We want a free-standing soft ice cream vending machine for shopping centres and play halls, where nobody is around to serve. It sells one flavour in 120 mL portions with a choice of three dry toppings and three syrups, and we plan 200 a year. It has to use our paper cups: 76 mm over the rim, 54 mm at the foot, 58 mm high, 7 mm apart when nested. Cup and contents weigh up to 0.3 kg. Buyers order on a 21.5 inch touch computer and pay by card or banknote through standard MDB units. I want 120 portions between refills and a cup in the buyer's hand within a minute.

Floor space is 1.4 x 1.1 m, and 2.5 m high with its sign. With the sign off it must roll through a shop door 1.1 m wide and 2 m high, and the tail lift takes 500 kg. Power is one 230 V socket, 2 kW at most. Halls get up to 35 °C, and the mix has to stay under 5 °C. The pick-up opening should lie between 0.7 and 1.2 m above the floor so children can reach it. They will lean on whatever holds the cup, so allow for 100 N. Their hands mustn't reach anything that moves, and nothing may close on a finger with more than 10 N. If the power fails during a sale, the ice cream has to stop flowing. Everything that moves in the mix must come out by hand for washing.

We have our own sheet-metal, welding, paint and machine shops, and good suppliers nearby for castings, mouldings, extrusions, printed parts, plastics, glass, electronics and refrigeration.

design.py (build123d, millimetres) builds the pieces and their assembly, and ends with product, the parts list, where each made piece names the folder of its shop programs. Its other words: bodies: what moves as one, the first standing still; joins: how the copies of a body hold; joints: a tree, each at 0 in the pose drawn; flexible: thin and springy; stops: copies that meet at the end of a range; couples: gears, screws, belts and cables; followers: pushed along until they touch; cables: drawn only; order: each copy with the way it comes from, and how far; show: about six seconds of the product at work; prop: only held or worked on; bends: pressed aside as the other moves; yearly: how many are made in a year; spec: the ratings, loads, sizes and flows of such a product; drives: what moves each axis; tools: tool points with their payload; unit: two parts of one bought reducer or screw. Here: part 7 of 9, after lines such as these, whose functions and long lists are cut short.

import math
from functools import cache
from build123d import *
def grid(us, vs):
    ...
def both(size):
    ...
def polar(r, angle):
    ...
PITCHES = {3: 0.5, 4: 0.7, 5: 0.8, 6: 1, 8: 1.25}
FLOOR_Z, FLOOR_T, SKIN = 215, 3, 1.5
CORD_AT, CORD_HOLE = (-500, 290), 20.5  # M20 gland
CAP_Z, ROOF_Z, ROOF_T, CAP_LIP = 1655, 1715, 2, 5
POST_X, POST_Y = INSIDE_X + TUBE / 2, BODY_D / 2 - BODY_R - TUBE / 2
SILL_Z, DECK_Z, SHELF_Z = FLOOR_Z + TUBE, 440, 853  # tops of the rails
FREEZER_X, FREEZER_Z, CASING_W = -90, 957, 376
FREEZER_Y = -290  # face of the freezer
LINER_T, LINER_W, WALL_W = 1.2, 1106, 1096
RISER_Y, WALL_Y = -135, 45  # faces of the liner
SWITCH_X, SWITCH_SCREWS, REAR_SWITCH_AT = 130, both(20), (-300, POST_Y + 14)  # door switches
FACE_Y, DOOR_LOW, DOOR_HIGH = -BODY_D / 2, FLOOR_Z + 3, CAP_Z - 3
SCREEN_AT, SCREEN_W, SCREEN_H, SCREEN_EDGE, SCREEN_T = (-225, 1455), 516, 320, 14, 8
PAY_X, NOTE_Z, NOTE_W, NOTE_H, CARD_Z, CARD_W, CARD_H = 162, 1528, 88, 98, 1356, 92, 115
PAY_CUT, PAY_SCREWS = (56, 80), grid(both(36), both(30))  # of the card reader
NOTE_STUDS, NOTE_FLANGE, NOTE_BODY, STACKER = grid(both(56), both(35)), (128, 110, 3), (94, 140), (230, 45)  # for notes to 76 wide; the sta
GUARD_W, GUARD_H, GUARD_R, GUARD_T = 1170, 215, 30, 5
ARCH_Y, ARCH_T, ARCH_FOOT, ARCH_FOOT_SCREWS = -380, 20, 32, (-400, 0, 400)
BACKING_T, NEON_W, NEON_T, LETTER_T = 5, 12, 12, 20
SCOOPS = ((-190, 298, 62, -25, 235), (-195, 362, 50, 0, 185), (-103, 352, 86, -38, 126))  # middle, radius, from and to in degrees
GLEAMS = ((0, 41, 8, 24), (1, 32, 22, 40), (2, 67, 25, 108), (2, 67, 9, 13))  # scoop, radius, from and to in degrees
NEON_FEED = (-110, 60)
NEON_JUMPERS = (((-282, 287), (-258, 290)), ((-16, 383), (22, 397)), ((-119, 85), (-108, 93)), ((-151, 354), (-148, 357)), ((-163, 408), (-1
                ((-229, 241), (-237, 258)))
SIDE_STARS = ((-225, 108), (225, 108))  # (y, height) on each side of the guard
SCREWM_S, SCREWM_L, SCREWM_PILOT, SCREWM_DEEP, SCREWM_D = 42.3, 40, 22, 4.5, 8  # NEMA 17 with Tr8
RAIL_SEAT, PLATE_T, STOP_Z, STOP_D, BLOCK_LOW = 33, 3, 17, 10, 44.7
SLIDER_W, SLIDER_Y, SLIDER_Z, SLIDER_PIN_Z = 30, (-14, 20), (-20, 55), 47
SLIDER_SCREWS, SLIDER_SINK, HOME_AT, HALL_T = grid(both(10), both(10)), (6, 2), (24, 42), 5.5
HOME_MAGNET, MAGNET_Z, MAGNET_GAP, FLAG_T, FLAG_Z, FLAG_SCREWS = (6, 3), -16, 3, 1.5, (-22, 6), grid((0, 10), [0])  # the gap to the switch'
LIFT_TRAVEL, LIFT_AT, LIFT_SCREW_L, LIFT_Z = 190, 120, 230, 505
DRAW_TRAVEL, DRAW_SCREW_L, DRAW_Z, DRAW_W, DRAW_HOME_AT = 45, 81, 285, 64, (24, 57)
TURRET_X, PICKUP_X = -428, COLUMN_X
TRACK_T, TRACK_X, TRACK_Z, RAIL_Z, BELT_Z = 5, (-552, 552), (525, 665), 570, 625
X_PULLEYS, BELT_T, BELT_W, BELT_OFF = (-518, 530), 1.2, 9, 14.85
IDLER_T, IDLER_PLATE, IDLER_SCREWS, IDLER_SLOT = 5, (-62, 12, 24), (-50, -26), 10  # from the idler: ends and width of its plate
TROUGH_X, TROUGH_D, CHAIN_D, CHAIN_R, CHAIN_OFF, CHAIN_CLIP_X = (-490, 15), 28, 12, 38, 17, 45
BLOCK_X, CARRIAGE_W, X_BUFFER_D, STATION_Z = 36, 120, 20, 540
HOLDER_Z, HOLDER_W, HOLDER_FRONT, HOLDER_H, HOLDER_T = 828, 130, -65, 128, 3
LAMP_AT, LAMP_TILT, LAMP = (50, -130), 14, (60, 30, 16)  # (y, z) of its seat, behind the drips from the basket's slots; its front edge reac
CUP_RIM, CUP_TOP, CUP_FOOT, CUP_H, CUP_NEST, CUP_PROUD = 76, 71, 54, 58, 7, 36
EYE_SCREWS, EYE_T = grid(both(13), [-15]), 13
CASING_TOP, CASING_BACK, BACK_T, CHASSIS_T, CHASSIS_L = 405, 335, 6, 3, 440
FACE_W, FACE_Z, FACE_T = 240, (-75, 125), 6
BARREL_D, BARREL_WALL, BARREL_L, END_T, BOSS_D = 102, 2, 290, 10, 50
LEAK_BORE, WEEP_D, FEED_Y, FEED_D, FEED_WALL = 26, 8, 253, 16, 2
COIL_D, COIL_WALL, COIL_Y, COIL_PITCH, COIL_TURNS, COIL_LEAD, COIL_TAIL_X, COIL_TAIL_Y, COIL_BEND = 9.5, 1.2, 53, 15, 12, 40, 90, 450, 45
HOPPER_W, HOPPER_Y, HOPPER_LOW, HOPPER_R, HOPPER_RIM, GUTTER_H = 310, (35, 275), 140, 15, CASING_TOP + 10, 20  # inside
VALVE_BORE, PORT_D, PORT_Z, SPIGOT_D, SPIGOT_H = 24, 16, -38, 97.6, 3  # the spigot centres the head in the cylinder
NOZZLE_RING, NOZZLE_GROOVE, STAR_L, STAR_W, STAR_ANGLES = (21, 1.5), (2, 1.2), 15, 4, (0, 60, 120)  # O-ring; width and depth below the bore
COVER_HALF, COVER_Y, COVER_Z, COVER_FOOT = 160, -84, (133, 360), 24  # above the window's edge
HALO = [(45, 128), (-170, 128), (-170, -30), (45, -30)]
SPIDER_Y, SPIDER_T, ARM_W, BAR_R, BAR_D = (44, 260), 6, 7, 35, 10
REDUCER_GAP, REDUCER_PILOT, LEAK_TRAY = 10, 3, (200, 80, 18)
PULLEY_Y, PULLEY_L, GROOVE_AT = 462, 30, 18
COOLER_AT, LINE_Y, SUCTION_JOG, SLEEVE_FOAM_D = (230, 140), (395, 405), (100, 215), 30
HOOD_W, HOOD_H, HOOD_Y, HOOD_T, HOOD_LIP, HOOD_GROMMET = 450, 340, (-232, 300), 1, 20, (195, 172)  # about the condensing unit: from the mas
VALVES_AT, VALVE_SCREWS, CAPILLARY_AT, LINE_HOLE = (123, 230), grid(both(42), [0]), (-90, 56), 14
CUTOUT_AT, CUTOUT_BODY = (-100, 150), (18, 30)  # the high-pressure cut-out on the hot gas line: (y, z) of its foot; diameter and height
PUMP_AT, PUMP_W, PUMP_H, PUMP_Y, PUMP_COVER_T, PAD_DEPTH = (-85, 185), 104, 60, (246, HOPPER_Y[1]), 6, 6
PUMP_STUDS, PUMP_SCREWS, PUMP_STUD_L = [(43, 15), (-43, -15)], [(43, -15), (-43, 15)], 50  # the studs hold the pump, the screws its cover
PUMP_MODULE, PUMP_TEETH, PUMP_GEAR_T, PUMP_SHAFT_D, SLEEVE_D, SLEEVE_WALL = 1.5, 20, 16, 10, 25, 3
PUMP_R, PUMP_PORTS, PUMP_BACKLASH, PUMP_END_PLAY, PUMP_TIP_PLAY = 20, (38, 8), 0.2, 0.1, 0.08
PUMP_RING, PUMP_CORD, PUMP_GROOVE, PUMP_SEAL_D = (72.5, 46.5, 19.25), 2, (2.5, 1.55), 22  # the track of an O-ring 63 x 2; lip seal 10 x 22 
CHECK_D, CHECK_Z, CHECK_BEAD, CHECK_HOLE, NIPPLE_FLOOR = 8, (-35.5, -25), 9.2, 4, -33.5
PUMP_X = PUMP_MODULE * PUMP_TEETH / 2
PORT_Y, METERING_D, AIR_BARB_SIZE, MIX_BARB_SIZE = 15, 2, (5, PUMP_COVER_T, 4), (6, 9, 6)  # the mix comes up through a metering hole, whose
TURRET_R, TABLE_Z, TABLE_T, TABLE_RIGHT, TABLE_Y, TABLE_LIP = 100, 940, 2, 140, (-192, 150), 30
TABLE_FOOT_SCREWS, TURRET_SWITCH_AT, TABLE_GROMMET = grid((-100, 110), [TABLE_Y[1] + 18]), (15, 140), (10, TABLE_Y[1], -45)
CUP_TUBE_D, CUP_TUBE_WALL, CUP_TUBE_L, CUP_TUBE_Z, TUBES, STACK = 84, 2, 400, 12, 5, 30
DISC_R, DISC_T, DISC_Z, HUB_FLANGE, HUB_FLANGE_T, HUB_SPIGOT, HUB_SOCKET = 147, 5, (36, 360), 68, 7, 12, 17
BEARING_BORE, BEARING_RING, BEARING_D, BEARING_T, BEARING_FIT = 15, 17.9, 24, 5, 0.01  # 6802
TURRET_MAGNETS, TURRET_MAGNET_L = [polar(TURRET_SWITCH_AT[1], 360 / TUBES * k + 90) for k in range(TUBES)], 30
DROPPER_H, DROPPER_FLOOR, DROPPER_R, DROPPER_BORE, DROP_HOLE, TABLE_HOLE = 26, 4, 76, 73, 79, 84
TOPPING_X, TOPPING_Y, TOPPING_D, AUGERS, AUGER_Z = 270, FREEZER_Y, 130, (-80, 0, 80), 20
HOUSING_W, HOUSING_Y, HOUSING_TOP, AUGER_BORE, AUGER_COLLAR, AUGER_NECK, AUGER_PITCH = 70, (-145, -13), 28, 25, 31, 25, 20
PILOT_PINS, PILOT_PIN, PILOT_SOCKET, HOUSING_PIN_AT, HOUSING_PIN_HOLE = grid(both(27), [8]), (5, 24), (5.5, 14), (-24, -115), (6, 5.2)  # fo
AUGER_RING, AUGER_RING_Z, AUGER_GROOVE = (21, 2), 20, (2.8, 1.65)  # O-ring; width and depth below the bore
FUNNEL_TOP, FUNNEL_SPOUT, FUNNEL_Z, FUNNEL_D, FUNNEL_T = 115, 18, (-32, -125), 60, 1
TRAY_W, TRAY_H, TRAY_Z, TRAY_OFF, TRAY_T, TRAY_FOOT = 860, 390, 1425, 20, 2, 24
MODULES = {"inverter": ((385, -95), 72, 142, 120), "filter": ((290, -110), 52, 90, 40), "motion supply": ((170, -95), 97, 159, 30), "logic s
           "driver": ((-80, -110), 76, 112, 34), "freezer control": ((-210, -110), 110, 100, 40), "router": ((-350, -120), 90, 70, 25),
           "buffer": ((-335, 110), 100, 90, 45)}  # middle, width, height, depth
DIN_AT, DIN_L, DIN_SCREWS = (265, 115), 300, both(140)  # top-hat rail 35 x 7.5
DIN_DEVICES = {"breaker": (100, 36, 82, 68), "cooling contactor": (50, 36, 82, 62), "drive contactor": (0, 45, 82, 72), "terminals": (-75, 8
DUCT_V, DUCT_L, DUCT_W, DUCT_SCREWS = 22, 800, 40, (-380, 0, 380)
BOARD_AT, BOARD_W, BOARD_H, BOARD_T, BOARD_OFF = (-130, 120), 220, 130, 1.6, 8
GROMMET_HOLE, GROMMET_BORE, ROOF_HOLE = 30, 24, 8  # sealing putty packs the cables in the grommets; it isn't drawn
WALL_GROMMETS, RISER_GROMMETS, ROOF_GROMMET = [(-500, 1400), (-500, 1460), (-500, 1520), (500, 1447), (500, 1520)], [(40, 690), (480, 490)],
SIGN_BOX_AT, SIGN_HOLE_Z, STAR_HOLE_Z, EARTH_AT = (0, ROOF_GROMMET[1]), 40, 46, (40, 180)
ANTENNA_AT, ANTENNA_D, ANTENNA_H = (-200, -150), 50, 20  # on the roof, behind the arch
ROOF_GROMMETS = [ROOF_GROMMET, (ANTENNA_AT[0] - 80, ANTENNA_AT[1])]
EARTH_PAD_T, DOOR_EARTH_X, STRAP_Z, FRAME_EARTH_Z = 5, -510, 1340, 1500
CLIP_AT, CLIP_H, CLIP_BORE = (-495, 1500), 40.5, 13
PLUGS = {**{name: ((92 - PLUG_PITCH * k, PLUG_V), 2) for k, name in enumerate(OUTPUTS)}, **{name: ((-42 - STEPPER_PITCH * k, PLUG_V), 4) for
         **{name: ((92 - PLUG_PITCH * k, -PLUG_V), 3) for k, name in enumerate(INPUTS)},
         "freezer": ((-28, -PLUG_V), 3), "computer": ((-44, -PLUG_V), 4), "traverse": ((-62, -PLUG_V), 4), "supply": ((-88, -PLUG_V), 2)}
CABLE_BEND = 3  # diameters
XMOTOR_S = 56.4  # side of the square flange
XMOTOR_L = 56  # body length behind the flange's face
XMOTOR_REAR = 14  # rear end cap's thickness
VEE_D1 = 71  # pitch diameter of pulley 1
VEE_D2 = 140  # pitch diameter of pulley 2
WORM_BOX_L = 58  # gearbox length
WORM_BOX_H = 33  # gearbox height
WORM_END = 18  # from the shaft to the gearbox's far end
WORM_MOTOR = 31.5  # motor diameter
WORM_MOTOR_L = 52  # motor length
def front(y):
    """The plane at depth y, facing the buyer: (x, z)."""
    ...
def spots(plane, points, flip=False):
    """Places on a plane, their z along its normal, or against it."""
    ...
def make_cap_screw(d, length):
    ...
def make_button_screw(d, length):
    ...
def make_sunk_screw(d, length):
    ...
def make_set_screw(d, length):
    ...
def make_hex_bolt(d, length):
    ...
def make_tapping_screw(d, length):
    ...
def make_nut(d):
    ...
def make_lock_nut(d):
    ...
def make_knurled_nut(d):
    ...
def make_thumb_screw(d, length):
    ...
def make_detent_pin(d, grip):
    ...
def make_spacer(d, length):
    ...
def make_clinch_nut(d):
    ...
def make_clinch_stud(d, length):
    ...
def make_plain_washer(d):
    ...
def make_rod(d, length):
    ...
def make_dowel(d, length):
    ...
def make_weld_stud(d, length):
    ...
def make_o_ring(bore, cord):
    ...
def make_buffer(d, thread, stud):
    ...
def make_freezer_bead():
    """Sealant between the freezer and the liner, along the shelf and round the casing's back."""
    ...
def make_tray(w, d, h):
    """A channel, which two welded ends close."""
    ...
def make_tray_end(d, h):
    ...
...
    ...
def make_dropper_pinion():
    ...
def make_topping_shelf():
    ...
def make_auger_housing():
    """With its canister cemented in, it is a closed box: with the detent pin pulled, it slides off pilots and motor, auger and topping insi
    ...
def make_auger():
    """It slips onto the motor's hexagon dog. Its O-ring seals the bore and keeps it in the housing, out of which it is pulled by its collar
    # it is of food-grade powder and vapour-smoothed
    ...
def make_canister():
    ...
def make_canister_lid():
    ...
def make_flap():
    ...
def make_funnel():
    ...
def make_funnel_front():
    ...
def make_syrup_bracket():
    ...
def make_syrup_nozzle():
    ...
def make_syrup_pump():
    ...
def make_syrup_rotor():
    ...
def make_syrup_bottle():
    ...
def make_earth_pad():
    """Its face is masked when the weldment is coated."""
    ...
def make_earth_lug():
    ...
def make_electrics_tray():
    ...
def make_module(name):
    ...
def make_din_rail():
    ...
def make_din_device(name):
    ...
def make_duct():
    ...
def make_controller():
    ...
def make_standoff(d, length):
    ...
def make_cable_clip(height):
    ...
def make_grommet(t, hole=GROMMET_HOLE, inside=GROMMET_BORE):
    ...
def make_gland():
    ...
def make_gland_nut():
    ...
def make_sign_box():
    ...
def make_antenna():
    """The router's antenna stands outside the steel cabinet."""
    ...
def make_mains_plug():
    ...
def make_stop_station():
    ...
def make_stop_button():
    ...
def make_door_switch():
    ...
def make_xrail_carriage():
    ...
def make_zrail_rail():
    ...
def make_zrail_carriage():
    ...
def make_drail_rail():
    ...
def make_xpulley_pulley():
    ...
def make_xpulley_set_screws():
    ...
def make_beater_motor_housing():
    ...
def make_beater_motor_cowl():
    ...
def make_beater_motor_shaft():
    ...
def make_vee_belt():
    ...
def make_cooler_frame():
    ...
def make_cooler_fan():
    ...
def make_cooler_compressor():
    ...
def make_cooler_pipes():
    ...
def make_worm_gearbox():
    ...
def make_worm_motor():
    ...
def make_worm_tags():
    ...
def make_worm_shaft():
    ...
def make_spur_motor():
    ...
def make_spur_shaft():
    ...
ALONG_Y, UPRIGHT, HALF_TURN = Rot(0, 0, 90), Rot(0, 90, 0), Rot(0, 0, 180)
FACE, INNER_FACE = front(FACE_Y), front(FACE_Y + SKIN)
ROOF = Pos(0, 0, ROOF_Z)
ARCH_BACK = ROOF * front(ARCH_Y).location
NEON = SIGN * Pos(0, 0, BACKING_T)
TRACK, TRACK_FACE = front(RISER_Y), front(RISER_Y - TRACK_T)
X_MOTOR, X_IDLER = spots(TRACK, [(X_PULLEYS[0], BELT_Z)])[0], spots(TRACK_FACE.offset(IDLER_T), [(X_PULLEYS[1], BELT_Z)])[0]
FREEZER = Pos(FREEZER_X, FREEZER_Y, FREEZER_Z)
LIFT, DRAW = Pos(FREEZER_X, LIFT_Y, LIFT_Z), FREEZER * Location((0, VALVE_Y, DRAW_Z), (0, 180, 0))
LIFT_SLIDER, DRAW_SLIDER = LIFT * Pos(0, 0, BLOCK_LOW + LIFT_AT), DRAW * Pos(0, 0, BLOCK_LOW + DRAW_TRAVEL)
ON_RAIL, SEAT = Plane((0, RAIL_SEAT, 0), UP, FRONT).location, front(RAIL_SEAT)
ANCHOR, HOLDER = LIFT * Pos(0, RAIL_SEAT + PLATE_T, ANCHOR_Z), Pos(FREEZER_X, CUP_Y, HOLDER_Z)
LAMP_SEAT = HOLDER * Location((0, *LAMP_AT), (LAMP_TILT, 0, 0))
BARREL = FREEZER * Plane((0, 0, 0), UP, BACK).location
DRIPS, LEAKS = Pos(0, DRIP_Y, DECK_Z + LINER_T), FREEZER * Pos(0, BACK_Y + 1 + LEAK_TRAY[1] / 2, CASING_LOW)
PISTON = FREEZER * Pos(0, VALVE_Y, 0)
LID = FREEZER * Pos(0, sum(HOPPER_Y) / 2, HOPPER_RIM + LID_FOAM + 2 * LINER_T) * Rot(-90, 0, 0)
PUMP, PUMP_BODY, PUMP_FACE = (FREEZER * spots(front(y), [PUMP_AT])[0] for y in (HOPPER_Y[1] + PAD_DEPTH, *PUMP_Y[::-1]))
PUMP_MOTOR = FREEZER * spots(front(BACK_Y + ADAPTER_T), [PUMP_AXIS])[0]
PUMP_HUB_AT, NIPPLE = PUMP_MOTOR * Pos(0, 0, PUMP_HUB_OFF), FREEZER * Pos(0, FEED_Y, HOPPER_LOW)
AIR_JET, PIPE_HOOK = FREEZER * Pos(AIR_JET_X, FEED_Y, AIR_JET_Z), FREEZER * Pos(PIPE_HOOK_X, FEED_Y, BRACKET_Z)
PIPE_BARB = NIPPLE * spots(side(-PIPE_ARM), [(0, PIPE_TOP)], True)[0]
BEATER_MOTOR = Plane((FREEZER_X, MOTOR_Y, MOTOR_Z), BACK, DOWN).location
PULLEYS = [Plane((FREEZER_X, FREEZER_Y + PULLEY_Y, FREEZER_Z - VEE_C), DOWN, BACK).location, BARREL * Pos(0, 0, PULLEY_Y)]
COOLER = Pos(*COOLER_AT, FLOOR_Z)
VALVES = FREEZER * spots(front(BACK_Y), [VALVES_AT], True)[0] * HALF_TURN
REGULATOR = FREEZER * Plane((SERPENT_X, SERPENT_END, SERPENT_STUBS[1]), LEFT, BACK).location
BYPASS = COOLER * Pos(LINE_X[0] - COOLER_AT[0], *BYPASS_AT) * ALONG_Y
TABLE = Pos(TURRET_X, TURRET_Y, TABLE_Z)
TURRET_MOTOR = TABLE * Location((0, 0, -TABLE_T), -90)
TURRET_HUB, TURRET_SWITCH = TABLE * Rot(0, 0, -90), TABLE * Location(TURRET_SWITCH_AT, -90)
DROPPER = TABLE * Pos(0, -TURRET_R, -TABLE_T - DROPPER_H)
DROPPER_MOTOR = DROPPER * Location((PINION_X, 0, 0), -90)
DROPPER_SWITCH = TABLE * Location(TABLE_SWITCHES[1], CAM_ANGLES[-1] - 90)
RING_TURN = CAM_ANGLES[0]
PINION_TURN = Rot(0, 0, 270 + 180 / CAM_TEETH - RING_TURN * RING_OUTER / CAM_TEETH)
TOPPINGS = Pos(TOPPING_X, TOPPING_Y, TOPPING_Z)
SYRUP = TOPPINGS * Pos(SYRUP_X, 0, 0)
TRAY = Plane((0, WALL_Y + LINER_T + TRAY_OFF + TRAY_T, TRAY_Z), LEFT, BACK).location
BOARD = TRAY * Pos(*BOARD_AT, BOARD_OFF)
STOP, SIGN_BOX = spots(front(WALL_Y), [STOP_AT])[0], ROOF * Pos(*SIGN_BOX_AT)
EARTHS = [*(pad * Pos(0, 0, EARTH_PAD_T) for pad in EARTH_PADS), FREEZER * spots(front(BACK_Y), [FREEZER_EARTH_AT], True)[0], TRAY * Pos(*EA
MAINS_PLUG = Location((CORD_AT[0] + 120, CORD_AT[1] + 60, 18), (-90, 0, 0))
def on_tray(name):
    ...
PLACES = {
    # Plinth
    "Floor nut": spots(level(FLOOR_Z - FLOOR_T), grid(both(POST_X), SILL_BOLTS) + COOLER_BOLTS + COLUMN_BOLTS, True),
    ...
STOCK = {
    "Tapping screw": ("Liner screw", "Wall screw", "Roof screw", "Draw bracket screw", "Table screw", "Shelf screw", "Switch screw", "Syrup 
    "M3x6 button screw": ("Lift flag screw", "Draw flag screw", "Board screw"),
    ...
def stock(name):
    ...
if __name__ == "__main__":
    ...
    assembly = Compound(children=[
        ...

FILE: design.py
        X_MOTOR * Pos(0, 0, TRACK_T + 1) * make_xpulley_pulley(),  # Traverse pulley-1
        X_MOTOR * Pos(0, 0, TRACK_T + 1) * make_xpulley_set_screws(),  # Pulley set screws-1
        X_IDLER * make_idler_plate(),  # Idler plate-1
        *[place * make_button_screw(5, 10) for place in PLACES["Idler plate screw"]],  # Idler plate screw
        X_IDLER * make_idler_stud(),  # Idler stud-1
        X_IDLER * Pos(0, 0, BELT_OFF - IDLER_T) * make_idler(),  # Idler-1
        spots(TRACK_FACE.offset(BELT_OFF), [(sum(X_PULLEYS) / 2, BELT_Z)])[0] * make_traverse_belt(),  # Traverse belt-1
        *[place * make_hall_switch() for place in PLACES["Station switch"]],  # Station switch
        *[place * make_xrail_carriage() for place in PLACES["Traverse block"]],  # Traverse block
        LIFT * make_carriage(),  # Carriage-1
        *[place * make_plain_washer(4) for place in PLACES["Carriage washer"]],  # Carriage washer
        ANCHOR * make_belt_anchor(),  # Belt anchor-1
        ANCHOR * Pos(0, 0, BELT_T) * make_belt_clamp(),  # Belt clamp-1
        *[place * make_cap_screw(3, 12) for place in PLACES["Clamp screw"]],  # Clamp screw
        Pos(0, RISER_Y, RISER_GROMMETS[0][1] - CHAIN_D / 2) * make_cable_trough(),  # Cable trough-1
        LIFT * spots(front(RAIL_SEAT + PLATE_T), [(CHAIN_CLIP_X, RISER_GROMMETS[0][1] + 2 * CHAIN_R - LIFT_Z)], True)[0] * ALONG_Y * make_cable_clip(LIFT_CLIP_H),  # Chain clip-1
        LIFT * spots(front(RAIL_SEAT + PLATE_T), [(0, STATION_Z - LIFT_Z)], True)[0] * make_magnet(10, 18),  # Station magnet-1
        # Lift
        LIFT * make_screw_motor(),  # Lift motor-1
        LIFT * make_lead_screw(LIFT_SCREW_L),  # Lift screw-1
        LIFT_SLIDER * Pos(0, 0, SLIDER_Z[0]) * make_lead_nut(),  # Lift nut-1
        LIFT * Pos(0, 0, BLOCK_LOW + LIFT_TRAVEL / 2) * ON_RAIL * make_zrail_rail(),  # Lift rail-1
        *[place * make_buffer(STOP_D, 4, 2.8) for place in PLACES["Lift stop"]],  # Lift stop
        LIFT * spots(SEAT, [HOME_AT])[0] * make_hall_switch(),  # Lift switch-1
        LIFT_SLIDER * ON_RAIL * make_zrail_carriage(),  # Lift block-1
        LIFT_SLIDER * make_slider(),  # Lift slider-1
        LIFT_SLIDER * make_magnet_flag(),  # Lift flag-1
        *[place * make_magnet(*HOME_MAGNET) for place in PLACES["Lift magnet"]],  # Lift magnet
        HOLDER * make_holder(),  # Holder-1
        *[place * make_holder_cheek() for place in PLACES["Holder cheek"]],  # Holder cheek
        LAMP_SEAT * make_lamp_plate(),  # Lamp plate-1
        LAMP_SEAT * make_uv_lamp(),  # UV lamp-1
        *[place * make_cap_screw(3, 40) for place in PLACES["Holder screw"]],  # Holder screw
        HOLDER * make_dish(),  # Dish-1
        HOLDER * spots(front(HOLDER_BACK - HOLDER_T), [(0, EYE_SCREWS[0][1])])[0] * make_cup_eye(),  # Cup eye-1
        *[place * make_button_screw(3, 16) for place in PLACES["Eye screw"]],  # Eye screw
        HOLDER * Pos(0, 0, CUP_PROUD - CUP_H) * make_cups(1),  # Cup-1
        # Freezer
        FREEZER * make_chassis(),  # Chassis-1
        FREEZER * make_casing(),  # Casing-1
        FREEZER * make_casing_back(),  # Casing back-1
        FREEZER * make_casing_top(),  # Casing top-1
        FREEZER * make_face_plate(),  # Face plate-1
        BARREL * make_barrel(),  # Barrel-1
        BARREL * Pos(0, 0, BARREL_L - END_T) * make_barrel_end(),  # Barrel end-1
        FREEZER * Pos(0, FEED_Y, BARREL_D / 2 - BARREL_WALL) * make_feed_tube(),  # Feed tube-1
        BARREL * Pos(0, 0, COIL_Y) * make_evaporator(),  # Evaporator-1
        FREEZER * make_hopper(),  # Hopper-1
        FREEZER * make_hopper_front(),  # Hopper front-1
        FREEZER * make_hopper_back(),  # Hopper back-1
        FREEZER * make_hopper_coil(),  # Hopper coil-1
        *[place * make_mix_probe() for place in PLACES["Mix probe"]],  # Mix probe
        LID * make_hopper_lid(),  # Hopper lid-1
        LID * make_lid_foam(),  # Lid foam-1
        LID * make_lid_liner(),  # Lid liner-1
        LEAKS * make_tray(*LEAK_TRAY),  # Leak tray-1
        *[place * make_tray_end(*LEAK_TRAY[1:]) for place in PLACES["Leak tray end"]],  # Leak tray end
        FREEZER * make_foam(),  # Foam-1
        FREEZER * make_freezer_bead(),  # Freezer bead-1
        *[place * make_hex_bolt(8, 16) for place in PLACES["Chassis bolt"]],  # Chassis bolt
        *[place * make_rod(8, 45) for place in PLACES["Head stud"]],  # Head stud
        FREEZER * make_head(),  # Head-1

        BARREL * Pos(0, 0, SPIGOT_H) * make_nose_bush(),  # Nose bush-1
        *[place * make_o_ring(108, 3) for place in PLACES["Head ring"]],  # Head ring
        *[place * make_knob() for place in PLACES["Knob"]],  # Knob
        PISTON * make_nozzle(),  # Nozzle-1
        *[place * make_o_ring(*NOZZLE_RING) for place in PLACES["Nozzle ring"]],  # Nozzle ring
        FREEZER * make_valve_cover(),  # Valve cover-1
        *[place * make_clinch_stud(4, 12) for place in PLACES["Cover stud"]],  # Cover stud
        *[place * make_knurled_nut(4) for place in PLACES["Cover nut"]],  # Cover nut
        FREEZER * Pos(0, COVER_Y + 2, 0) * make_halo(),  # Halo-1
        # Draw valve
        DRAW * make_draw_bracket(),  # Draw bracket-1
        DRAW * make_screw_motor(),  # Draw motor-1
        DRAW * make_lead_screw(DRAW_SCREW_L),  # Draw screw-1
        DRAW_SLIDER * Pos(0, 0, SLIDER_Z[0]) * make_lead_nut(),  # Draw nut-1
        DRAW * Pos(0, 0, BLOCK_LOW + DRAW_TRAVEL / 2) * ON_RAIL * make_drail_rail(),  # Draw rail-1
        *[place * make_buffer(STOP_D, 4, 2.8) for place in PLACES["Draw stop"]],  # Draw stop
        DRAW * spots(SEAT, [DRAW_HOME_AT])[0] * HALF_TURN * make_hall_switch(),  # Draw switch-1
        DRAW_SLIDER * ON_RAIL * make_zrail_carriage(),  # Draw block-1
        DRAW_SLIDER * make_slider(),  # Draw slider-1
        *[place * make_cap_screw(3, 35) for place in PLACES["Draw slider screw"]],  # Draw slider screw
        DRAW_SLIDER * make_magnet_flag(),  # Draw flag-1
        *[place * make_magnet(*HOME_MAGNET) for place in PLACES["Draw magnet"]],  # Draw magnet
        PISTON * make_piston(),  # Piston-1
        *[place * make_o_ring(19.5, 2.5) for place in PLACES["Piston ring"]],  # Piston ring
        *[place * make_detent_pin(5, SLIDER_W) for place in PLACES["Piston pin"]],  # Piston pin
        # Beater
        BARREL * make_beater_shaft(),  # Beater shaft-1
        *[place * make_spider() for place in PLACES["Spider"]],  # Spider
        *[place * make_beater_bar() for place in PLACES["Beater bar"]],  # Beater bar
        BARREL * Pos(0, 0, CAGE_Y[0]) * make_beater_flight(),  # Beater flight-1
        *[place * make_blade() for place in PLACES["Blade"]],  # Blade
        *[place * make_pusher() for place in PLACES["Pusher"]],  # Pusher
        BARREL * Pos(0, 0, SPIDER_Y[1] + SPIDER_T) * make_shaft_seal(),  # Shaft seal-1
        BARREL * make_reducer_case(),  # Reducer case-1
        BARREL * make_reducer_output(),  # Reducer output-1
        BARREL * make_reducer_input(),  # Reducer input-1
        *[place * make_spacer(6, REDUCER_GAP) for place in PLACES["Reducer spacer"]],  # Reducer spacer
        *[place * make_cap_screw(6, 25) for place in PLACES["Reducer screw"]],  # Reducer screw
        PULLEYS[1] * make_v_pulley(VEE_D2),  # Large pulley-1
        *[place * make_set_screw(6, 6) for place in PLACES["Large pulley screw"]],  # Large pulley screw
        *[place * make_weld_stud(8, 90) for place in PLACES["Hanger"]],  # Hanger
        *[place * make_nut(8) for place in PLACES["Upper hanger nut"]],  # Upper hanger nut
        Pos(FREEZER_X, 0, MOTOR_Z) * make_motor_plate(),  # Motor plate-1
        BEATER_MOTOR * make_beater_motor_housing(),  # Beater motor housing-1
        BEATER_MOTOR * make_beater_motor_cowl(),  # Beater motor cowl-1
        BEATER_MOTOR * make_beater_motor_shaft(),  # Beater motor shaft-1
        *[place * make_hex_bolt(8, 25) for place in PLACES["Motor bolt"]],  # Motor bolt
        PULLEYS[0] * make_v_pulley(VEE_D1),  # Small pulley-1
        *[place * make_set_screw(6, 6) for place in PLACES["Small pulley screw"]],  # Small pulley screw
        PULLEYS[0] * Pos(0, 0, GROOVE_AT) * HALF_TURN * make_vee_belt(),  # Beater belt-1
        # Mix pump
        PUMP * make_pump_pad(),  # Pump pad-1
        PUMP * Pos(PUMP_X, 0, HOPPER_Y[1] + PAD_DEPTH - CASING_BACK) * make_pump_sleeve(),  # Pump sleeve-1
        *[place * make_weld_stud(5, PUMP_STUD_L) for place in PLACES["Pump stud"]],  # Pump stud
        PUMP_BODY * make_pump_body(),  # Pump body-1
        *[place * make_dowel(10, 28) for place in PLACES["Pump pin"]],  # Pump pin
        PUMP_FACE * Pos(0, 0, -PUMP_GROOVE[1] / 2) * make_pump_ring(),  # Pump ring-1
        NIPPLE * make_feed_nipple(),  # Feed nipple-1
        NIPPLE * make_feed_pipe(),  # Feed pipe-1
        PIPE_BARB * make_pipe_barb(),  # Pipe barb-1
        PIPE_HOOK * make_pipe_hook(),  # Pipe hook-1
        *[place * make_o_ring(9.5, 1.5) for place in PLACES["Nipple ring"]],  # Nipple ring
        NIPPLE * Pos(0, 0, CHECK_Z[0]) * make_check_ring(),  # Check ring-1
        PUMP_FACE * make_pump_cover(),  # Pump cover-1
        *[place * make_thumb_screw(5, 20) for place in PLACES["Pump screw"]],  # Pump screw
        *[place * make_knurled_nut(5) for place in PLACES["Pump nut"]],  # Pump nut
        *[place * make_relief_valve() for place in PLACES["Relief valve"]],  # Relief valve
        *[place * make_barb(*AIR_BARB_SIZE) for place in PLACES["Air barb"]],  # Air barb
        *[place * make_barb(*MIX_BARB_SIZE) for place in PLACES["Mix barb"]],  # Mix barb
        AIR_JET * make_air_jet_bracket(),  # Air jet bracket-1
        *[place * make_syrup_nozzle() for place in PLACES["Air jet"]],  # Air jet
        *[place * make_nut(8) for place in PLACES["Air jet nut"]],  # Air jet nut
        PUMP_FACE * Pos(-PUMP_X, 0, PUMP_END_PLAY / 2 - PUMP_GEAR_T) * Rot(0, 0, 180 / PUMP_TEETH) * make_idler_gear(),  # Idler gear-1
        PUMP_FACE * Pos(PUMP_X, 0, PUMP_END_PLAY / 2 - PUMP_GEAR_T) * make_drive_gear(),  # Drive gear-1
        PUMP_MOTOR * Pos(0, 0, PUMP_SHAFT_Z) * make_pump_shaft(),  # Pump shaft-1
        PUMP * Pos(PUMP_X, 0, 0) * make_pump_seal(),  # Pump seal-1
        PUMP_HUB_AT * make_pump_hub(),  # Pump hub-1
        *[place * make_dowel(4, 14) for place in PLACES["Drive pin"]],  # Drive pin
        *[place * make_set_screw(4, 4) for place in PLACES["Pump set screw"]],  # Pump set screw
        PUMP_MOTOR * make_pump_motor_plate(),  # Pump motor plate-1
        PUMP_MOTOR * make_worm_gearbox(),  # Pump gearbox-1
        PUMP_MOTOR * make_worm_motor(),  # Pump motor-1
        PUMP_MOTOR * make_worm_tags(),  # Pump motor tags-1
        PUMP_MOTOR * make_worm_shaft(),  # Pump motor shaft-1
        *[place * make_sunk_screw(4, 8) for place in PLACES["Pump motor screw"]],  # Pump motor screw
        # Refrigeration
        COOLER * make_cooler_frame(),  # Cooler frame-1
        COOLER * make_cooler_compressor(),  # Cooler compressor-1
        COOLER * make_cooler_pipes(),  # Cooler pipes-1
        COOLER * make_cooler_fan(),  # Cooler fan-1
        *[place * make_hex_bolt(6, 10) for place in PLACES["Cooler bolt"]],  # Cooler bolt
        VALVES * make_valve_block(),  # Valve block-1
        REGULATOR * make_regulator(),  # Hopper regulator-1
        BYPASS * make_regulator(),  # Bypass valve-1
        Pos(0, 0, 0) * make_liquid_line(),  # Liquid line-1
        Pos(0, 0, 0) * make_suction_line(),  # Suction line-1
        Pos(0, 0, 0) * make_suction_sleeve(),  # Suction sleeve-1
        *[place * make_p_clip(CLIPPED[0]) for place in PLACES["Liquid clip"]],  # Liquid clip
        *[place * make_p_clip(CLIPPED[1]) for place in PLACES["Suction clip"]],  # Suction clip
        COOLER * make_air_mask(),  # Air mask-1
        COOLER * Pos(0, HOOD_Y[0] + HOOD_T, 0) * make_inlet_seal(),  # Inlet seal-1
        COOLER * make_air_hood(),  # Air hood-1
        *[place * make_tapping_screw(4.2, 9.5) for place in PLACES["Hood screw"]],  # Hood screw
        Pos(COOLER_AT[0], -FACE_Y - SKIN, FLOOR_Z) * make_outlet_seal(),  # Outlet seal-1
        # Cup turret and dropper
        TABLE * make_table(),  # Table-1
        TURRET_MOTOR * make_worm_gearbox(),  # Turret gearbox-1
        TURRET_MOTOR * make_worm_motor(),  # Turret motor-1
        TURRET_MOTOR * make_worm_tags(),  # Turret motor tags-1
        TURRET_MOTOR * make_worm_shaft(),  # Turret motor shaft-1
        TABLE * make_turret_pod(),  # Turret pod-1
        *[place * make_bearing_ring(BEARING_RING + 0.2, BEARING_D) for place in PLACES["Turret bearing outer ring"]],  # Turret bearing outer ring
        *[place * make_bearing_ring(BEARING_BORE, BEARING_RING) for place in PLACES["Turret bearing inner ring"]],  # Turret bearing inner ring
        *[place * make_button_screw(4, 12) for place in PLACES["Turret motor screw"]],  # Turret motor screw
        TURRET_HUB * make_turret_hub(),  # Turret hub-1
        *[place * make_set_screw(4, 4) for place in PLACES["Hub set screw"]],  # Hub set screw
        TABLE * Pos(0, 0, DISC_Z[0]) * make_lower_disc(),  # Lower disc-1
        TABLE * Pos(0, 0, DISC_Z[1]) * make_upper_disc(),  # Upper disc-1
        *[place * make_button_screw(4, 12) for place in PLACES["Disc screw"]],  # Disc screw
        *[place * make_cup_tube() for place in PLACES["Cup tube"]],  # Cup tube
        *[place * make_tube_cap() for place in PLACES["Tube cap"]],  # Tube cap
        *[place * make_cups(STACK) for place in PLACES["Cup stack"]],  # Cup stack
        *[place * make_magnet(6, TURRET_MAGNET_L) for place in PLACES["Turret magnet"]],  # Turret magnet
        TURRET_SWITCH * make_hall_switch(),  # Turret switch-1
        *[place * make_clinch_nut(3) for place in PLACES["Table nut"]],  # Table nut
        *[place * make_button_screw(4, 35) for place in PLACES["Dropper bolt"]],  # Dropper bolt
        DROPPER * make_dropper_body(),  # Dropper body-1
        DROPPER_MOTOR * make_worm_gearbox(),  # Dropper gearbox-1
        DROPPER_MOTOR * make_worm_motor(),  # Dropper motor-1
        DROPPER_MOTOR * make_worm_tags(),  # Dropper motor tags-1
        DROPPER_MOTOR * PINION_TURN * make_worm_shaft(),  # Dropper motor shaft-1
        *[place * make_sunk_screw(4, 8) for place in PLACES["Dropper motor screw"]],  # Dropper motor screw
        DROPPER_MOTOR * PINION_TURN * Pos(0, 0, DROPPER_FLOOR + 0.2) * make_dropper_pinion(),  # Dropper pinion-1
        DROPPER * Location((0, 0, DROPPER_FLOOR), RING_TURN) * make_cam_ring(),  # Cam ring-1
        *[place * make_dropper_cam() for place in PLACES["Dropper cam"]],  # Dropper cam
        # Toppings and syrup
        TOPPINGS * make_topping_shelf(),  # Topping shelf-1
        *[place * make_spur_motor() for place in PLACES["Auger motor"]],  # Auger motor
        *[place * make_spur_shaft() for place in PLACES["Auger motor shaft"]],  # Auger motor shaft
        *[place * make_plain_washer(3) for place in PLACES["Auger motor washer"]],  # Auger motor washer
        *[place * make_button_screw(3, 5) for place in PLACES["Auger motor screw"]],  # Auger motor screw
        *[place * make_auger() for place in PLACES["Auger"]],  # Auger
        *[place * make_auger_housing() for place in PLACES["Auger housing"]],  # Auger housing
        *[place * make_o_ring(*AUGER_RING) for place in PLACES["Auger ring"]],  # Auger ring
        *[place * make_dowel(*PILOT_PIN) for place in PLACES["Pilot pin"]],  # Pilot pin
        *[place * make_detent_pin(5, HOUSING_TOP + AUGER_Z + TABLE_T) for place in PLACES["Housing pin"]],  # Housing pin
        *[place * make_flap() for place in PLACES["Flap"]],  # Flap
        *[place * make_canister() for place in PLACES["Canister"]],  # Canister
        *[place * make_canister_lid() for place in PLACES["Canister lid"]],  # Canister lid
        TOPPINGS * make_funnel(),  # Funnel-1
        TOPPINGS * Pos(0, -FUNNEL_D, 0) * make_funnel_front(),  # Funnel front-1
        SYRUP * make_syrup_bracket(),  # Syrup bracket-1
        *[place * make_syrup_nozzle() for place in PLACES["Syrup nozzle"]],  # Syrup nozzle
        *[place * make_nut(8) for place in PLACES["Nozzle nut"]],  # Nozzle nut
        *[place * make_syrup_pump() for place in PLACES["Syrup pump"]],  # Syrup pump
        *[place * make_syrup_rotor() for place in PLACES["Syrup rotor"]],  # Syrup rotor
        *[place * make_syrup_bottle() for place in PLACES["Syrup bottle"]],  # Syrup bottle
        # Electrics
        TRAY * make_electrics_tray(),  # Electrics tray-1
        on_tray("inverter") * make_module("inverter"),  # Inverter-1
        on_tray("filter") * make_module("filter"),  # Mains filter-1
        on_tray("motion supply") * make_module("motion supply"),  # Motion supply-1
        on_tray("logic supply") * make_module("logic supply"),  # Logic supply-1
        on_tray("driver") * make_module("driver"),  # Traverse driver-1
        on_tray("freezer control") * make_module("freezer control"),  # Freezer controller-1
        on_tray("router") * make_module("router"),  # Router-1
        on_tray("buffer") * make_module("buffer"),  # Supply buffer-1
        TRAY * Pos(*DIN_AT) * make_din_rail(),  # DIN rail-1
        on_tray("breaker") * make_din_device("breaker"),  # Breaker-1
        on_tray("cooling contactor") * make_din_device("cooling contactor"),  # Cooling contactor-1
        on_tray("drive contactor") * make_din_device("drive contactor"),  # Drive contactor-1
        on_tray("terminals") * make_din_device("terminals"),  # Terminals-1
        TRAY * Pos(0, DUCT_V) * make_duct(),  # Duct-1
        *[place * make_earth_pad() for place in PLACES["Earth pad"]],  # Earth pad
        *[place * make_plain_washer(4) for place in PLACES["Earth lock washer"]],  # Earth lock washer
        *[place * make_earth_lug() for place in PLACES["Earth lug"]],  # Earth lug
        *[place * make_button_screw(4, 6) for place in PLACES["Earth screw"]],  # Earth screw
        *[place * make_standoff(3, 10) for place in PLACES["Standoff"]],  # Standoff
        BOARD * make_controller(),  # Controller-1
        *[place * make_grommet(LINER_T) for place in PLACES["Grommet"]],  # Grommet
        *[place * make_grommet(BACK_T, LINE_HOLE, 11) for place in PLACES["Line grommet"]],  # Line grommet
        spots(INNER_FACE, [CLIP_AT], True)[0] * make_cable_clip(CLIP_H),  # Cable clip-1
        SIGN_BOX * make_sign_box(),  # Sign box-1
        MAINS_PLUG * make_mains_plug(),  # Mains plug-1
        TABLE * Location(TABLE_GROMMET, (-90, 0, 0)) * make_grommet(TABLE_T),  # Table grommet-1
        *[place * make_grommet(ROOF_T, ROOF_HOLE, 4) for place in PLACES["Roof grommet"]],  # Roof grommet
        ROOF * Pos(*ANTENNA_AT) * make_antenna(),  # Antenna-1
        Pos(*CORD_AT, FLOOR_Z) * make_gland(),  # Gland-1
        Pos(*CORD_AT, FLOOR_Z - FLOOR_T - 6) * make_gland_nut(),  # Gland nut-1
        STOP * make_stop_station(),  # Stop station-1
        STOP * make_stop_button(),  # Stop button-1
        *[place * make_door_switch() for place in PLACES["Door switch"]],  # Door switch
        # Standard parts that serve in several places
        *[place * make_tapping_screw(4.2, 13) for place in stock("Tapping screw")],  # Tapping screw
        *[place * make_button_screw(3, 6) for place in stock("M3x6 button screw")],  # M3x6 button screw
        *[place * make_button_screw(3, 8) for place in stock("M3x8 button screw")],  # M3x8 button screw
        *[place * make_button_screw(3, 10) for place in stock("M3x10 button screw")],  # M3x10 button screw
        *[place * make_button_screw(4, 6) for place in stock("M4x6 button screw")],  # M4x6 button screw
        *[place * make_button_screw(4, 8) for place in stock("M4x8 button screw")],  # M4x8 button screw
        *[place * make_button_screw(4, 10) for place in stock("M4x10 button screw")],  # M4x10 button screw
        *[place * make_cap_screw(3, 6) for place in stock("M3x6 cap screw")],  # M3x6 cap screw
        *[place * make_cap_screw(3, 10) for place in stock("M3x10 cap screw")],  # M3x10 cap screw
        *[place * make_clinch_nut(4) for place in stock("M4 clinch nut")],  # M4 clinch nut
        *[place * make_lock_nut(4) for place in stock("M4 lock nut")],  # M4 lock nut
        *[place * make_lock_nut(8) for place in stock("M8 lock nut")],  # M8 lock nut
    ])


def copy_name(name, k):
    """Copy k of a piece, or of a standard part in one of its uses."""
    for part, uses in STOCK.items():
        if name in uses:
            return f"{part}-{k + sum(len(PLACES[use]) for use in uses[:uses.index(name)])}"
    return f"{name}-{k}"


def every(*names):
    """All copies of these pieces."""
    return [copy_name(name, k + 1) for name in names for k in range(len(PLACES.get(name, [0])))]


def numbered(k, *names):
    return [copy_name(name, k) for name in names]


def joined(how, host, *copies):
    return [[copy, host, how] for copy in copies]


def shared(how, name, hosts):
    """Joins the copies of a piece to their hosts, an equal number to each."""
    copies = every(name)
    return [[copy, hosts[k * len(hosts) // len(copies)], how] for k, copy in enumerate(copies)]


def put(copies, way=None, travel=30, **more):
    """A step of the assembly."""
    copies = copies if isinstance(copies, list) else [copies] if copies[0] == "@" or copies[-1].isdigit() else every(copies)
    return {"put": copies, **({"from": list(way), "travel": travel} if way else {}), **more}


def drive_in(*names, travel=30, only=None, singly=False, **more):
    """Steps for screws, nuts and pins, each along its own axis."""
    steps = []
    for name in names:
        ways = {}
        for k, place in enumerate(PLACES[name], 1):
            if only is None or k in only:
                ways.setdefault(tuple(round(v, 4) + 0.0 for v in place.z_axis.direction), []).append(copy_name(name, k))
        steps += [put(batch, way, travel, **more) for way, copies in ways.items() for batch in (copies if singly else [copies])]
    return steps


def group(name, *steps):
    return {"group": name, "steps": list(steps)}


def threads(d, places, depth, male=False, pitch=None):
    """Threads of a bought unit, from each place against its z."""
    return [{"male": male, "d": d, "pitch": pitch or PITCHES[d], "from": list(p.position), "to": list((p * Pos(0, 0, -depth)).position)} for p in places]


def point(place, x=0, y=0, z=0):
    return [round(v, 3) for v in (place * Pos(x, y, z)).position]


def hinge(name, on, place, moves=None, **more):
    """A hinge about the z of a place."""
    return {"name": name, "type": "hinge", "on": on, "moves": moves or name, "at": point(place), "axis": [round(v, 6) for v in place.z_axis.direction], **more}


def slide(name, on, moves, place, way, travel, **more):
    return {"name": name, "type": "slide", "on": on, "moves": moves, "at": point(place), "axis": list(way), "range": list(travel), **more}


STEEL, TUBE_STEEL, STAINLESS, ZINC_STEEL = "steel DC01", "mild steel S235", "stainless steel 304", "galvanised steel DX51D"
ALUMINIUM, ACETAL, ACRYLIC, NYLON = "aluminium 6061-T6", "acetal (POM)", "acrylic", "PA12"
BLUE, PINK, PINK_PLASTIC, WHITE, BLACK, BRUSHED = "#73bede paint", "#f5b6e8 paint", "#fbb8f3 plastic", "white plastic", "black plastic", "stainless steel"

LETTERS = every("Letter I", "Letter c", "Letter e", "Letter big C", "Letter r", "Green letter e", "Letter a", "Letter m")
NEONS = every("Big star", "Small star", "Front scoop", "Top scoop", "Back scoop", "Scoop gleam", "Neon cone", "Cone gleam")

def X(value):
    return lambda p: Vector(value, p.Y, p.Z)


def Y(value):
    return lambda p: Vector(p.X, value, p.Z)


def Z(value):
    return lambda p: Vector(p.X, p.Y, value)


def cable(d, finish, *way):
    """A cable from a point along moves and further points; the name of a body hands the corners that follow over to it, and a number gives their radius."""
    points, bodies, radii, body, radius = [], [], [], "frame", 0
    for step in way:
        if isinstance(step, str):
            body = step
        elif isinstance(step, (int, float)):
            radius = step
        else:
            points.append(step(points[-1]) if callable(step) else Vector(step))
            bodies.append(body)
            radii.append(max(radius, CABLE_BEND * d))
    xyz = lambda v: [round(c, 3) + 0.0 for c in v]
    ways = [(b - a).normalized() for a, b in zip(points, points[1:])]
    through = [[bodies[0], xyz(points[0]), xyz(ways[0])]]
    for body, corner, radius, a, b in zip(bodies[1:], points[1:], radii[1:], ways, ways[1:]):
        reach = radius * math.tan(math.radians(a.get_angle(b)) / 2)
        through += [[body, xyz(p), xyz(way)] for p, way in ((corner - a * reach, a), (corner + b * reach, b)) if reach > 0.5]
    return {"d": d, "finish": finish, "through": through + [[bodies[-1], xyz(points[-1]), xyz(ways[-1])]]}


def twin(*way, d=1.6, finishes=("red plastic", "black plastic")):
    """The two cores of a lead, side by side."""
    lead = cable(2 * d, None, *way)
    return [{"d": d, "finish": finish, "through": [[body, [round(c + shift, 2) for c in p], heading] for body, p, heading in lead["through"]]} for finish, shift in zip(finishes, both(0.35 * d))]


def at(place, x=0, y=0, z=0):
    return (place * Pos(x, y, z)).position


def plug(name):
    return at(BOARD, *PLUGS[name][0], BOARD_T)


def terminal(name, k):
    """Terminal -2 to 2 of a module, or 0 to 3 of a device on the rail."""
    if name in MODULES:
        _, _, h, depth = MODULES[name]
        return at(on_tray(name), 9 * k, h / 2 - 7, depth - 14)
    _, w, h, depth = DIN_DEVICES[name]
    return at(on_tray(name), *grid(both(w / 4), both(h / 2 - 8))[k], 0.7 * depth - 3)


def lane(k):
    """One of the twenty places in the duct, as (y, z)."""
    return tuple(at(TRAY, 0, DUCT_V + 6.5 * (k % 5 - 2), 6 + 6 * (k // 5)))[1:]


def ducted(start, k, x):
    """From a terminal into the duct and along it."""
    y, z = lane(k)
    return [start, Y(max(start.Y, y) + 40), Z(z), Y(y), X(x)]


def link(d, finish, start, k, end):
    """Between two terminals on the tray."""
    return cable(d, finish, *ducted(start, k, end.X), Y(max(end.Y, lane(k)[0]) + 40), Z(end.Z), Y(end.Y))


def forward(start, k, grommet, s):
    """Out of the duct's end and behind a grommet in the liner's wall; s is its place in the bundle."""
    x, z = WALL_GROMMETS[grommet]
    return [*ducted(start, k, math.copysign(DUCT_L / 2 + 25, x)), (x + s, WALL_Y + 55 + s, z + s)]


def aft(start, k, x, s):
    """Out of the duct's end, to hang behind the liner."""
    return [*ducted(start, k, math.copysign(DUCT_L / 2 + 25, x)), (x + s, WALL_Y + 80 + s, TRAY_Z + s)]


def tags(motor):
    """The terminals of a worm gear motor."""
    return at(motor, WORM_END - WORM_BOX_L - WORM_MOTOR_L - 8, WORM_MOTOR * 0.33, -WORM_BOX_H / 2)


def motor_socket(motor):
    return at(motor, SCREWM_S / 2 + 5, 0, 5.5 - SCREWM_L)


GREY, DARK, EARTH, PALE = "grey plastic", "black rubber", "#9bb82a plastic", {"d": 1.2, "finishes": (WHITE, "light grey plastic")}

def supply_cables():
    """Mains and the rails on the tray; beater motor, compressor and valves."""
    breaker, motor, box = terminal("breaker", 3), at(BEATER_MOTOR, -83, 52, 177), at(COOLER, 0, 148, 172)
    probe, cutout = at(PLACES["Mix probe"][0], z=-12), at(COOLER, LINE_X[0] - COOLER_AT[0], CUTOUT_AT[0], CUTOUT_AT[1] + CUTOUT_BODY[1])
    # the cord is 3 m long outside; it is drawn short
    return [cable(9, DARK, at(MAINS_PLUG), Y(CORD_AT[1]), X(CORD_AT[0]), Z(320), (-540, CORD_AT[1], 420), Z(breaker.Z), Y(190), X(breaker.X), Y(breaker.Y)),
            link(5, DARK, terminal("breaker", 1), 0, terminal("filter", -2)), link(5, DARK, terminal("filter", 2), 1, terminal("terminals", 1)),
            link(4, DARK, terminal("terminals", 0), 2, terminal("logic supply", 2)), link(4, DARK, terminal("terminals", 0), 3, terminal("freezer control", 2)),
            link(5, DARK, terminal("terminals", 2), 4, terminal("drive contactor", 2)), link(5, DARK, terminal("drive contactor", 0), 5, terminal("cooling contactor", 2)),
            link(5, DARK, terminal("drive contactor", 1), 7, terminal("motion supply", -2)), link(5, DARK, terminal("drive contactor", 0), 8, terminal("inverter", -2)),
            link(3, DARK, terminal("logic supply", -2), 15, terminal("drive contactor", 3)),  # two cores: the loop of the stop button and door switches, and the coil's return
            link(5, DARK, terminal("motion supply", 1), 9, terminal("buffer", -2)), link(5, DARK, terminal("buffer", 2), 14, plug("supply")), link(3, GREY, terminal("buffer", 0), 17, plug("freezer")),
            link(4, DARK, terminal("motion supply", 2), 10, terminal("driver", 2)),
            link(3, DARK, terminal("logic supply", -2), 11, terminal("router", 2)), link(3, GREY, plug("traverse"), 12, terminal("driver", 0)), link(3, GREY, plug("freezer"), 13, terminal("freezer control", 1)),
            link(3, GREY, terminal("freezer control", 0), 14, terminal("inverter", 0)), link(3, DARK, terminal("freezer control", 0), 19, terminal("cooling contactor", 3)),
            cable(7, GREY, terminal("inverter", 2), Y(222), Z(motor.Z), X(10), Y(motor.Y), X(motor.X)),
            cable(6, DARK, *aft(terminal("cooling contactor", 0), 18, 490, 10), Z(600), Y(COOLER_AT[1] + HOOD_GROMMET[0]), Z(box.Z), X(box.X), Y(box.Y)),
            cable(5, DARK, box + (31, -20, 3), X(375), Y(COOLER_AT[1] - 93), X(COOLER_AT[0] + 38)),
            cable(5, DARK, box + (-31, -20, 3), X(85), Z(cutout.Z + 35), Y(cutout.Y), X(cutout.X), cutout),  # two cores: to the high-pressure cut-out and back
            *[cable(4, DARK, terminal("freezer control", k), Y(135), Z(coil.Z), X(coil.X), Y(coil.Y)) for k, coil in ((-2, at(VALVES, -18, 22, 28)), (-1, at(VALVES, 18, 32, 28)))],
            cable(3, GREY, terminal("freezer control", 1), Y(150), Z(1070), X(FREEZER_X + CAPILLARY_AT[0]), Z(FREEZER_Z + 52), Y(FREEZER_Y + 150), X(FREEZER_X - 31)),  # cylinder probe
            cable(3, GREY, terminal("freezer control", 1), Y(175), Z(probe.Z), X(probe.X), probe)]  # mix probe


def earth_cables():
    """From the earth terminal to tray, frame and freezer; a strap across each door's hinge."""
    start, crimps = terminal("terminals", 1), [at(place, 0, -14, 2.8) for place in EARTHS]
    frame, freezer = crimps[4:6]
    strap = lambda body, door, post: cable(3, EARTH, post, Z(STRAP_Z - 90), body, (door.X, door.Y, STRAP_Z - 90), door)
    return [link(3, EARTH, start, 6, at(EARTHS[6], 0, -11, 4.8)), cable(3, EARTH, *aft(start, 16, 490, 22), Y(frame.Y), X(frame.X), frame),
            cable(3, EARTH, *aft(start, 16, -470, -8), Z(freezer.Z + 30), X(freezer.X), Y(freezer.Y), freezer), strap("door", crimps[0], crimps[2]), strap("rear door", crimps[1], crimps[3])]


def valve_cables():
    """Cup unit and draw valve, through the left grommets."""
    hole, switch, socket = at(TABLE, *TABLE_GROMMET), at(TURRET_SWITCH, 0, 4, 2.5), motor_socket(DRAW)
    home = at(DROPPER_SWITCH, 0, 4, 2.5)
    cups = lambda name, k, s: [*forward(plug(name), k, 0, s), Y(s - 20)]
    cover = lambda start, k, s: [*forward(start, k, 1, s), Y(20 + s), X(-270 + s), Y(-296 + s), X(-150 + s)]
    gap, halo_z = FREEZER_Y + FACE_T / 2, FREEZER_Z + HALO[0][1]
    return [*[core for name, k, s, end in (("turret", 0, -3, tags(TURRET_MOTOR)), ("dropper", 1, 0, tags(DROPPER_MOTOR)))
              for core in twin(*cups(name, k, s), Z(hole.Z + s), X(hole.X + s), Y(-92 + s), Z(end.Z) if name == "turret" else X(end.X), end)],
            cable(3, GREY, *cups("turret switch", 2, 3), Z(1000), X(switch.X + 30), Z(switch.Z), Y(switch.Y), switch),
            cable(3, GREY, *cups("dropper switch", 19, 6), Z(1000), X(TURRET_X + TABLE_RIGHT - 6), Z(home.Z), Y(home.Y), home),
            cable(3, DARK, *cover(plug("draw"), 3, -3.6), Z(1300), Y(socket.Y), Z(socket.Z), X(socket.X)),
            cable(3, GREY, *cover(plug("draw switch"), 4, -1.2), Z(1170), at(DRAW * SEAT.location, DRAW_HOME_AT[0] + 5, DRAW_HOME_AT[1] + 15, 2.5)),
            # the lead to the valve cover parts at a plug under its notch, which isn't drawn
            *twin(*cover(terminal("logic supply", -1), 6, 3.6), Z(1305), X(-230), (-230, gap, 1200), Z(halo_z), Y(FREEZER_Y + COVER_Y + 12))]


def door_cables():
    """Power, serial link and network to the door, with a hanging loop at the hinge; the sign and the antenna."""
    back = FACE_Y + SKIN + CLIP_H
    door = lambda start, k, s, finish: cable(4, finish, *forward(start, k, 2, s), Y(10 + s), Z(1600 + s), Y(-320 + s), Z(1430 + s), "door", (CLIP_AT[0] + s, back + s, 1430 + s), Z(1600 + s), X(-300 + s), Z(SCREEN_AT[1] + 70))
    box, hole_z = at(SIGN_BOX), ROOF_Z + SIGN_HOLE_Z
    antenna = at(ROOF, ANTENNA_AT[0] - ANTENNA_D / 2, ANTENNA_AT[1], 12)
    gleams = [around(SCOOPS[k][:2], [polar(r + NEON_W / 2 - 1, end), polar(SCOOPS[k][2] - NEON_W / 2, end)]) for k, r, _, end in GLEAMS]
    stars = [(i, y, ROOF_Z + STAR_HOLE_Z) for i in both(1) for y, _ in SIDE_STARS]
    return [door(terminal("logic supply", 0), 7, -3, DARK), door(plug("computer"), 8, 0, GREY), door(terminal("router", -2), 9, 3, "blue plastic"),
            *[{**lead, "through": [["door", *rest] for _, *rest in lead["through"]]} for lead in (cable(5, GREY, (SCREEN_AT[0] + 110, back, 1510), X(PAY_X - NOTE_BODY[0] / 2)),
                                                                                             cable(5, GREY, (PAY_X, FACE_Y + 18, NOTE_Z - NOTE_H / 2), Z(CARD_Z + PAY_CUT[1] / 2 - 1.5)))],
            cable(4, DARK, *forward(terminal("logic supply", 1), 10, 2, 6), Y(16), Z(1680), Y(ROOF_GROMMET[1]), X(ROOF_GROMMET[0]), Z(box.Z + 45), X(box.X), Z(box.Z + 20)),
            cable(3, DARK, *forward(terminal("router", 0), 5, 2, -6.5), Y(3), Z(1672), Y(antenna.Y), X(ROOF_GROMMETS[1][0]), Z(antenna.Z), antenna),  # coaxial
            *twin(box + (0, -20, 10), Y(box.Y - 45), Z(hole_z), Y(ARCH_Y)),
            *[core for i, y, z in stars for core in twin(box + (25 * i, math.copysign(8, y), 10), X(80 * i), Y(y), X(i * (GUARD_W / 2 - 35)), Z(z), X(i * GUARD_W / 2), **PALE)],
            *twin(at(ARCH_BACK, 0, 46, 3), at(ARCH_BACK, 0, 124, 3), **PALE),
            *twin(at(ARCH_BACK, NEON_FEED[0], 46, 3), at(ARCH_BACK, *NEON_FEED, 3), at(NEON, *NEON_FEED), **PALE),
            *[core for a, b in [*NEON_JUMPERS, *gleams] for core in twin(at(NEON, *a, 2), at(NEON, *b, 2), **PALE)]]


def carrier_cables():
    """Traverse motor, station and door switches, and the rolling loop to the carriage."""
    leads, (x1, z1), (x2, z2) = at(X_MOTOR, 0, -XMOTOR_S / 2 - 12, XMOTOR_REAR * 0.6 - XMOTOR_L), *RISER_GROMMETS
    behind, before, edge = RISER_Y + 45, RISER_Y - CHAIN_OFF, FREEZER_X + CARRIAGE_W / 2
    bight = lambda s: [CHAIN_R - 1, X(-300 + s), "carriage", Z(z1 + 2 * CHAIN_R + s)]
    loop = lambda name, k, s: [*aft(plug(name), k, 465, s), Z(z1 + s), Y(behind + s), X(x1 + s), Y(before + s), *bight(s), 0, X(edge + 25 + s), Y(LIFT_Y + s)]
    low = lambda start, k, s: [*aft(start, k, x2 + 15, s), Z(600 + s), Y(behind + s), (x2 + s, behind + s, z2 + 40), Z(z2 + s), Y(before + s)]
    socket, switch, eye = motor_socket(LIFT), at(LIFT * SEAT.location, HOME_AT[0] + 5, HOME_AT[1] - 15, 2.5), at(HOLDER, 17, HOLDER_BACK - HOLDER_T - 6, EYE_SCREWS[0][1] - 5)
    lamp = at(LAMP_SEAT, LAMP[0] / 2, 0, LAMP[2] / 2)
    return [cable(5, DARK, *aft(terminal("driver", -2), 11, -470, 0), Z(540), Y(leads.Y), X(leads.X), Z(leads.Z)),
            cable(CHAIN_D, BLACK, (TROUGH_X[1], before, z1), *bight(0), X(FREEZER_X + CHAIN_CLIP_X + 4)),  # the cable chain, as a round sleeve
            cable(3.5, DARK, *loop("lift", 0, -2.9), Z(socket.Z), socket), cable(3, GREY, *loop("lift switch", 1, -0.6), Z(switch.Z), Y(switch.Y), X(switch.X)),
            cable(3, GREY, *loop("cup eye", 2, 1.5), Z(600), "lift", (FREEZER_X + 45, eye.Y, 600), Z(eye.Z), X(eye.X)),
            *twin(*loop("UV lamp", 18, 3.3), Z(592), "lift", (FREEZER_X + 54, eye.Y, 592), Z(lamp.Z), Y(lamp.Y), X(lamp.X), d=1.2),
            *[cable(3, GREY, *low(plug(f"station {k + 1}"), 3 + k, 2.4 * k - 3.6), X(x + 14), (x + 14, RISER_Y - TRACK_T - 2.5, z - 22), Z(z - 5)) for k, (x, z) in enumerate(STATIONS)],
            *twin(*low(terminal("drive contactor", 3), 6, 3.6), X(525), Z(DECK_Z + 7), Y(22 - POST_Y), X(SWITCH_X + 13)),
            *twin(*aft(terminal("drive contactor", 3), 17, -470, 16), Z(SILL_Z + 12), Y(REAR_SWITCH_AT[1] - 22), X(REAR_SWITCH_AT[0] - 13))]
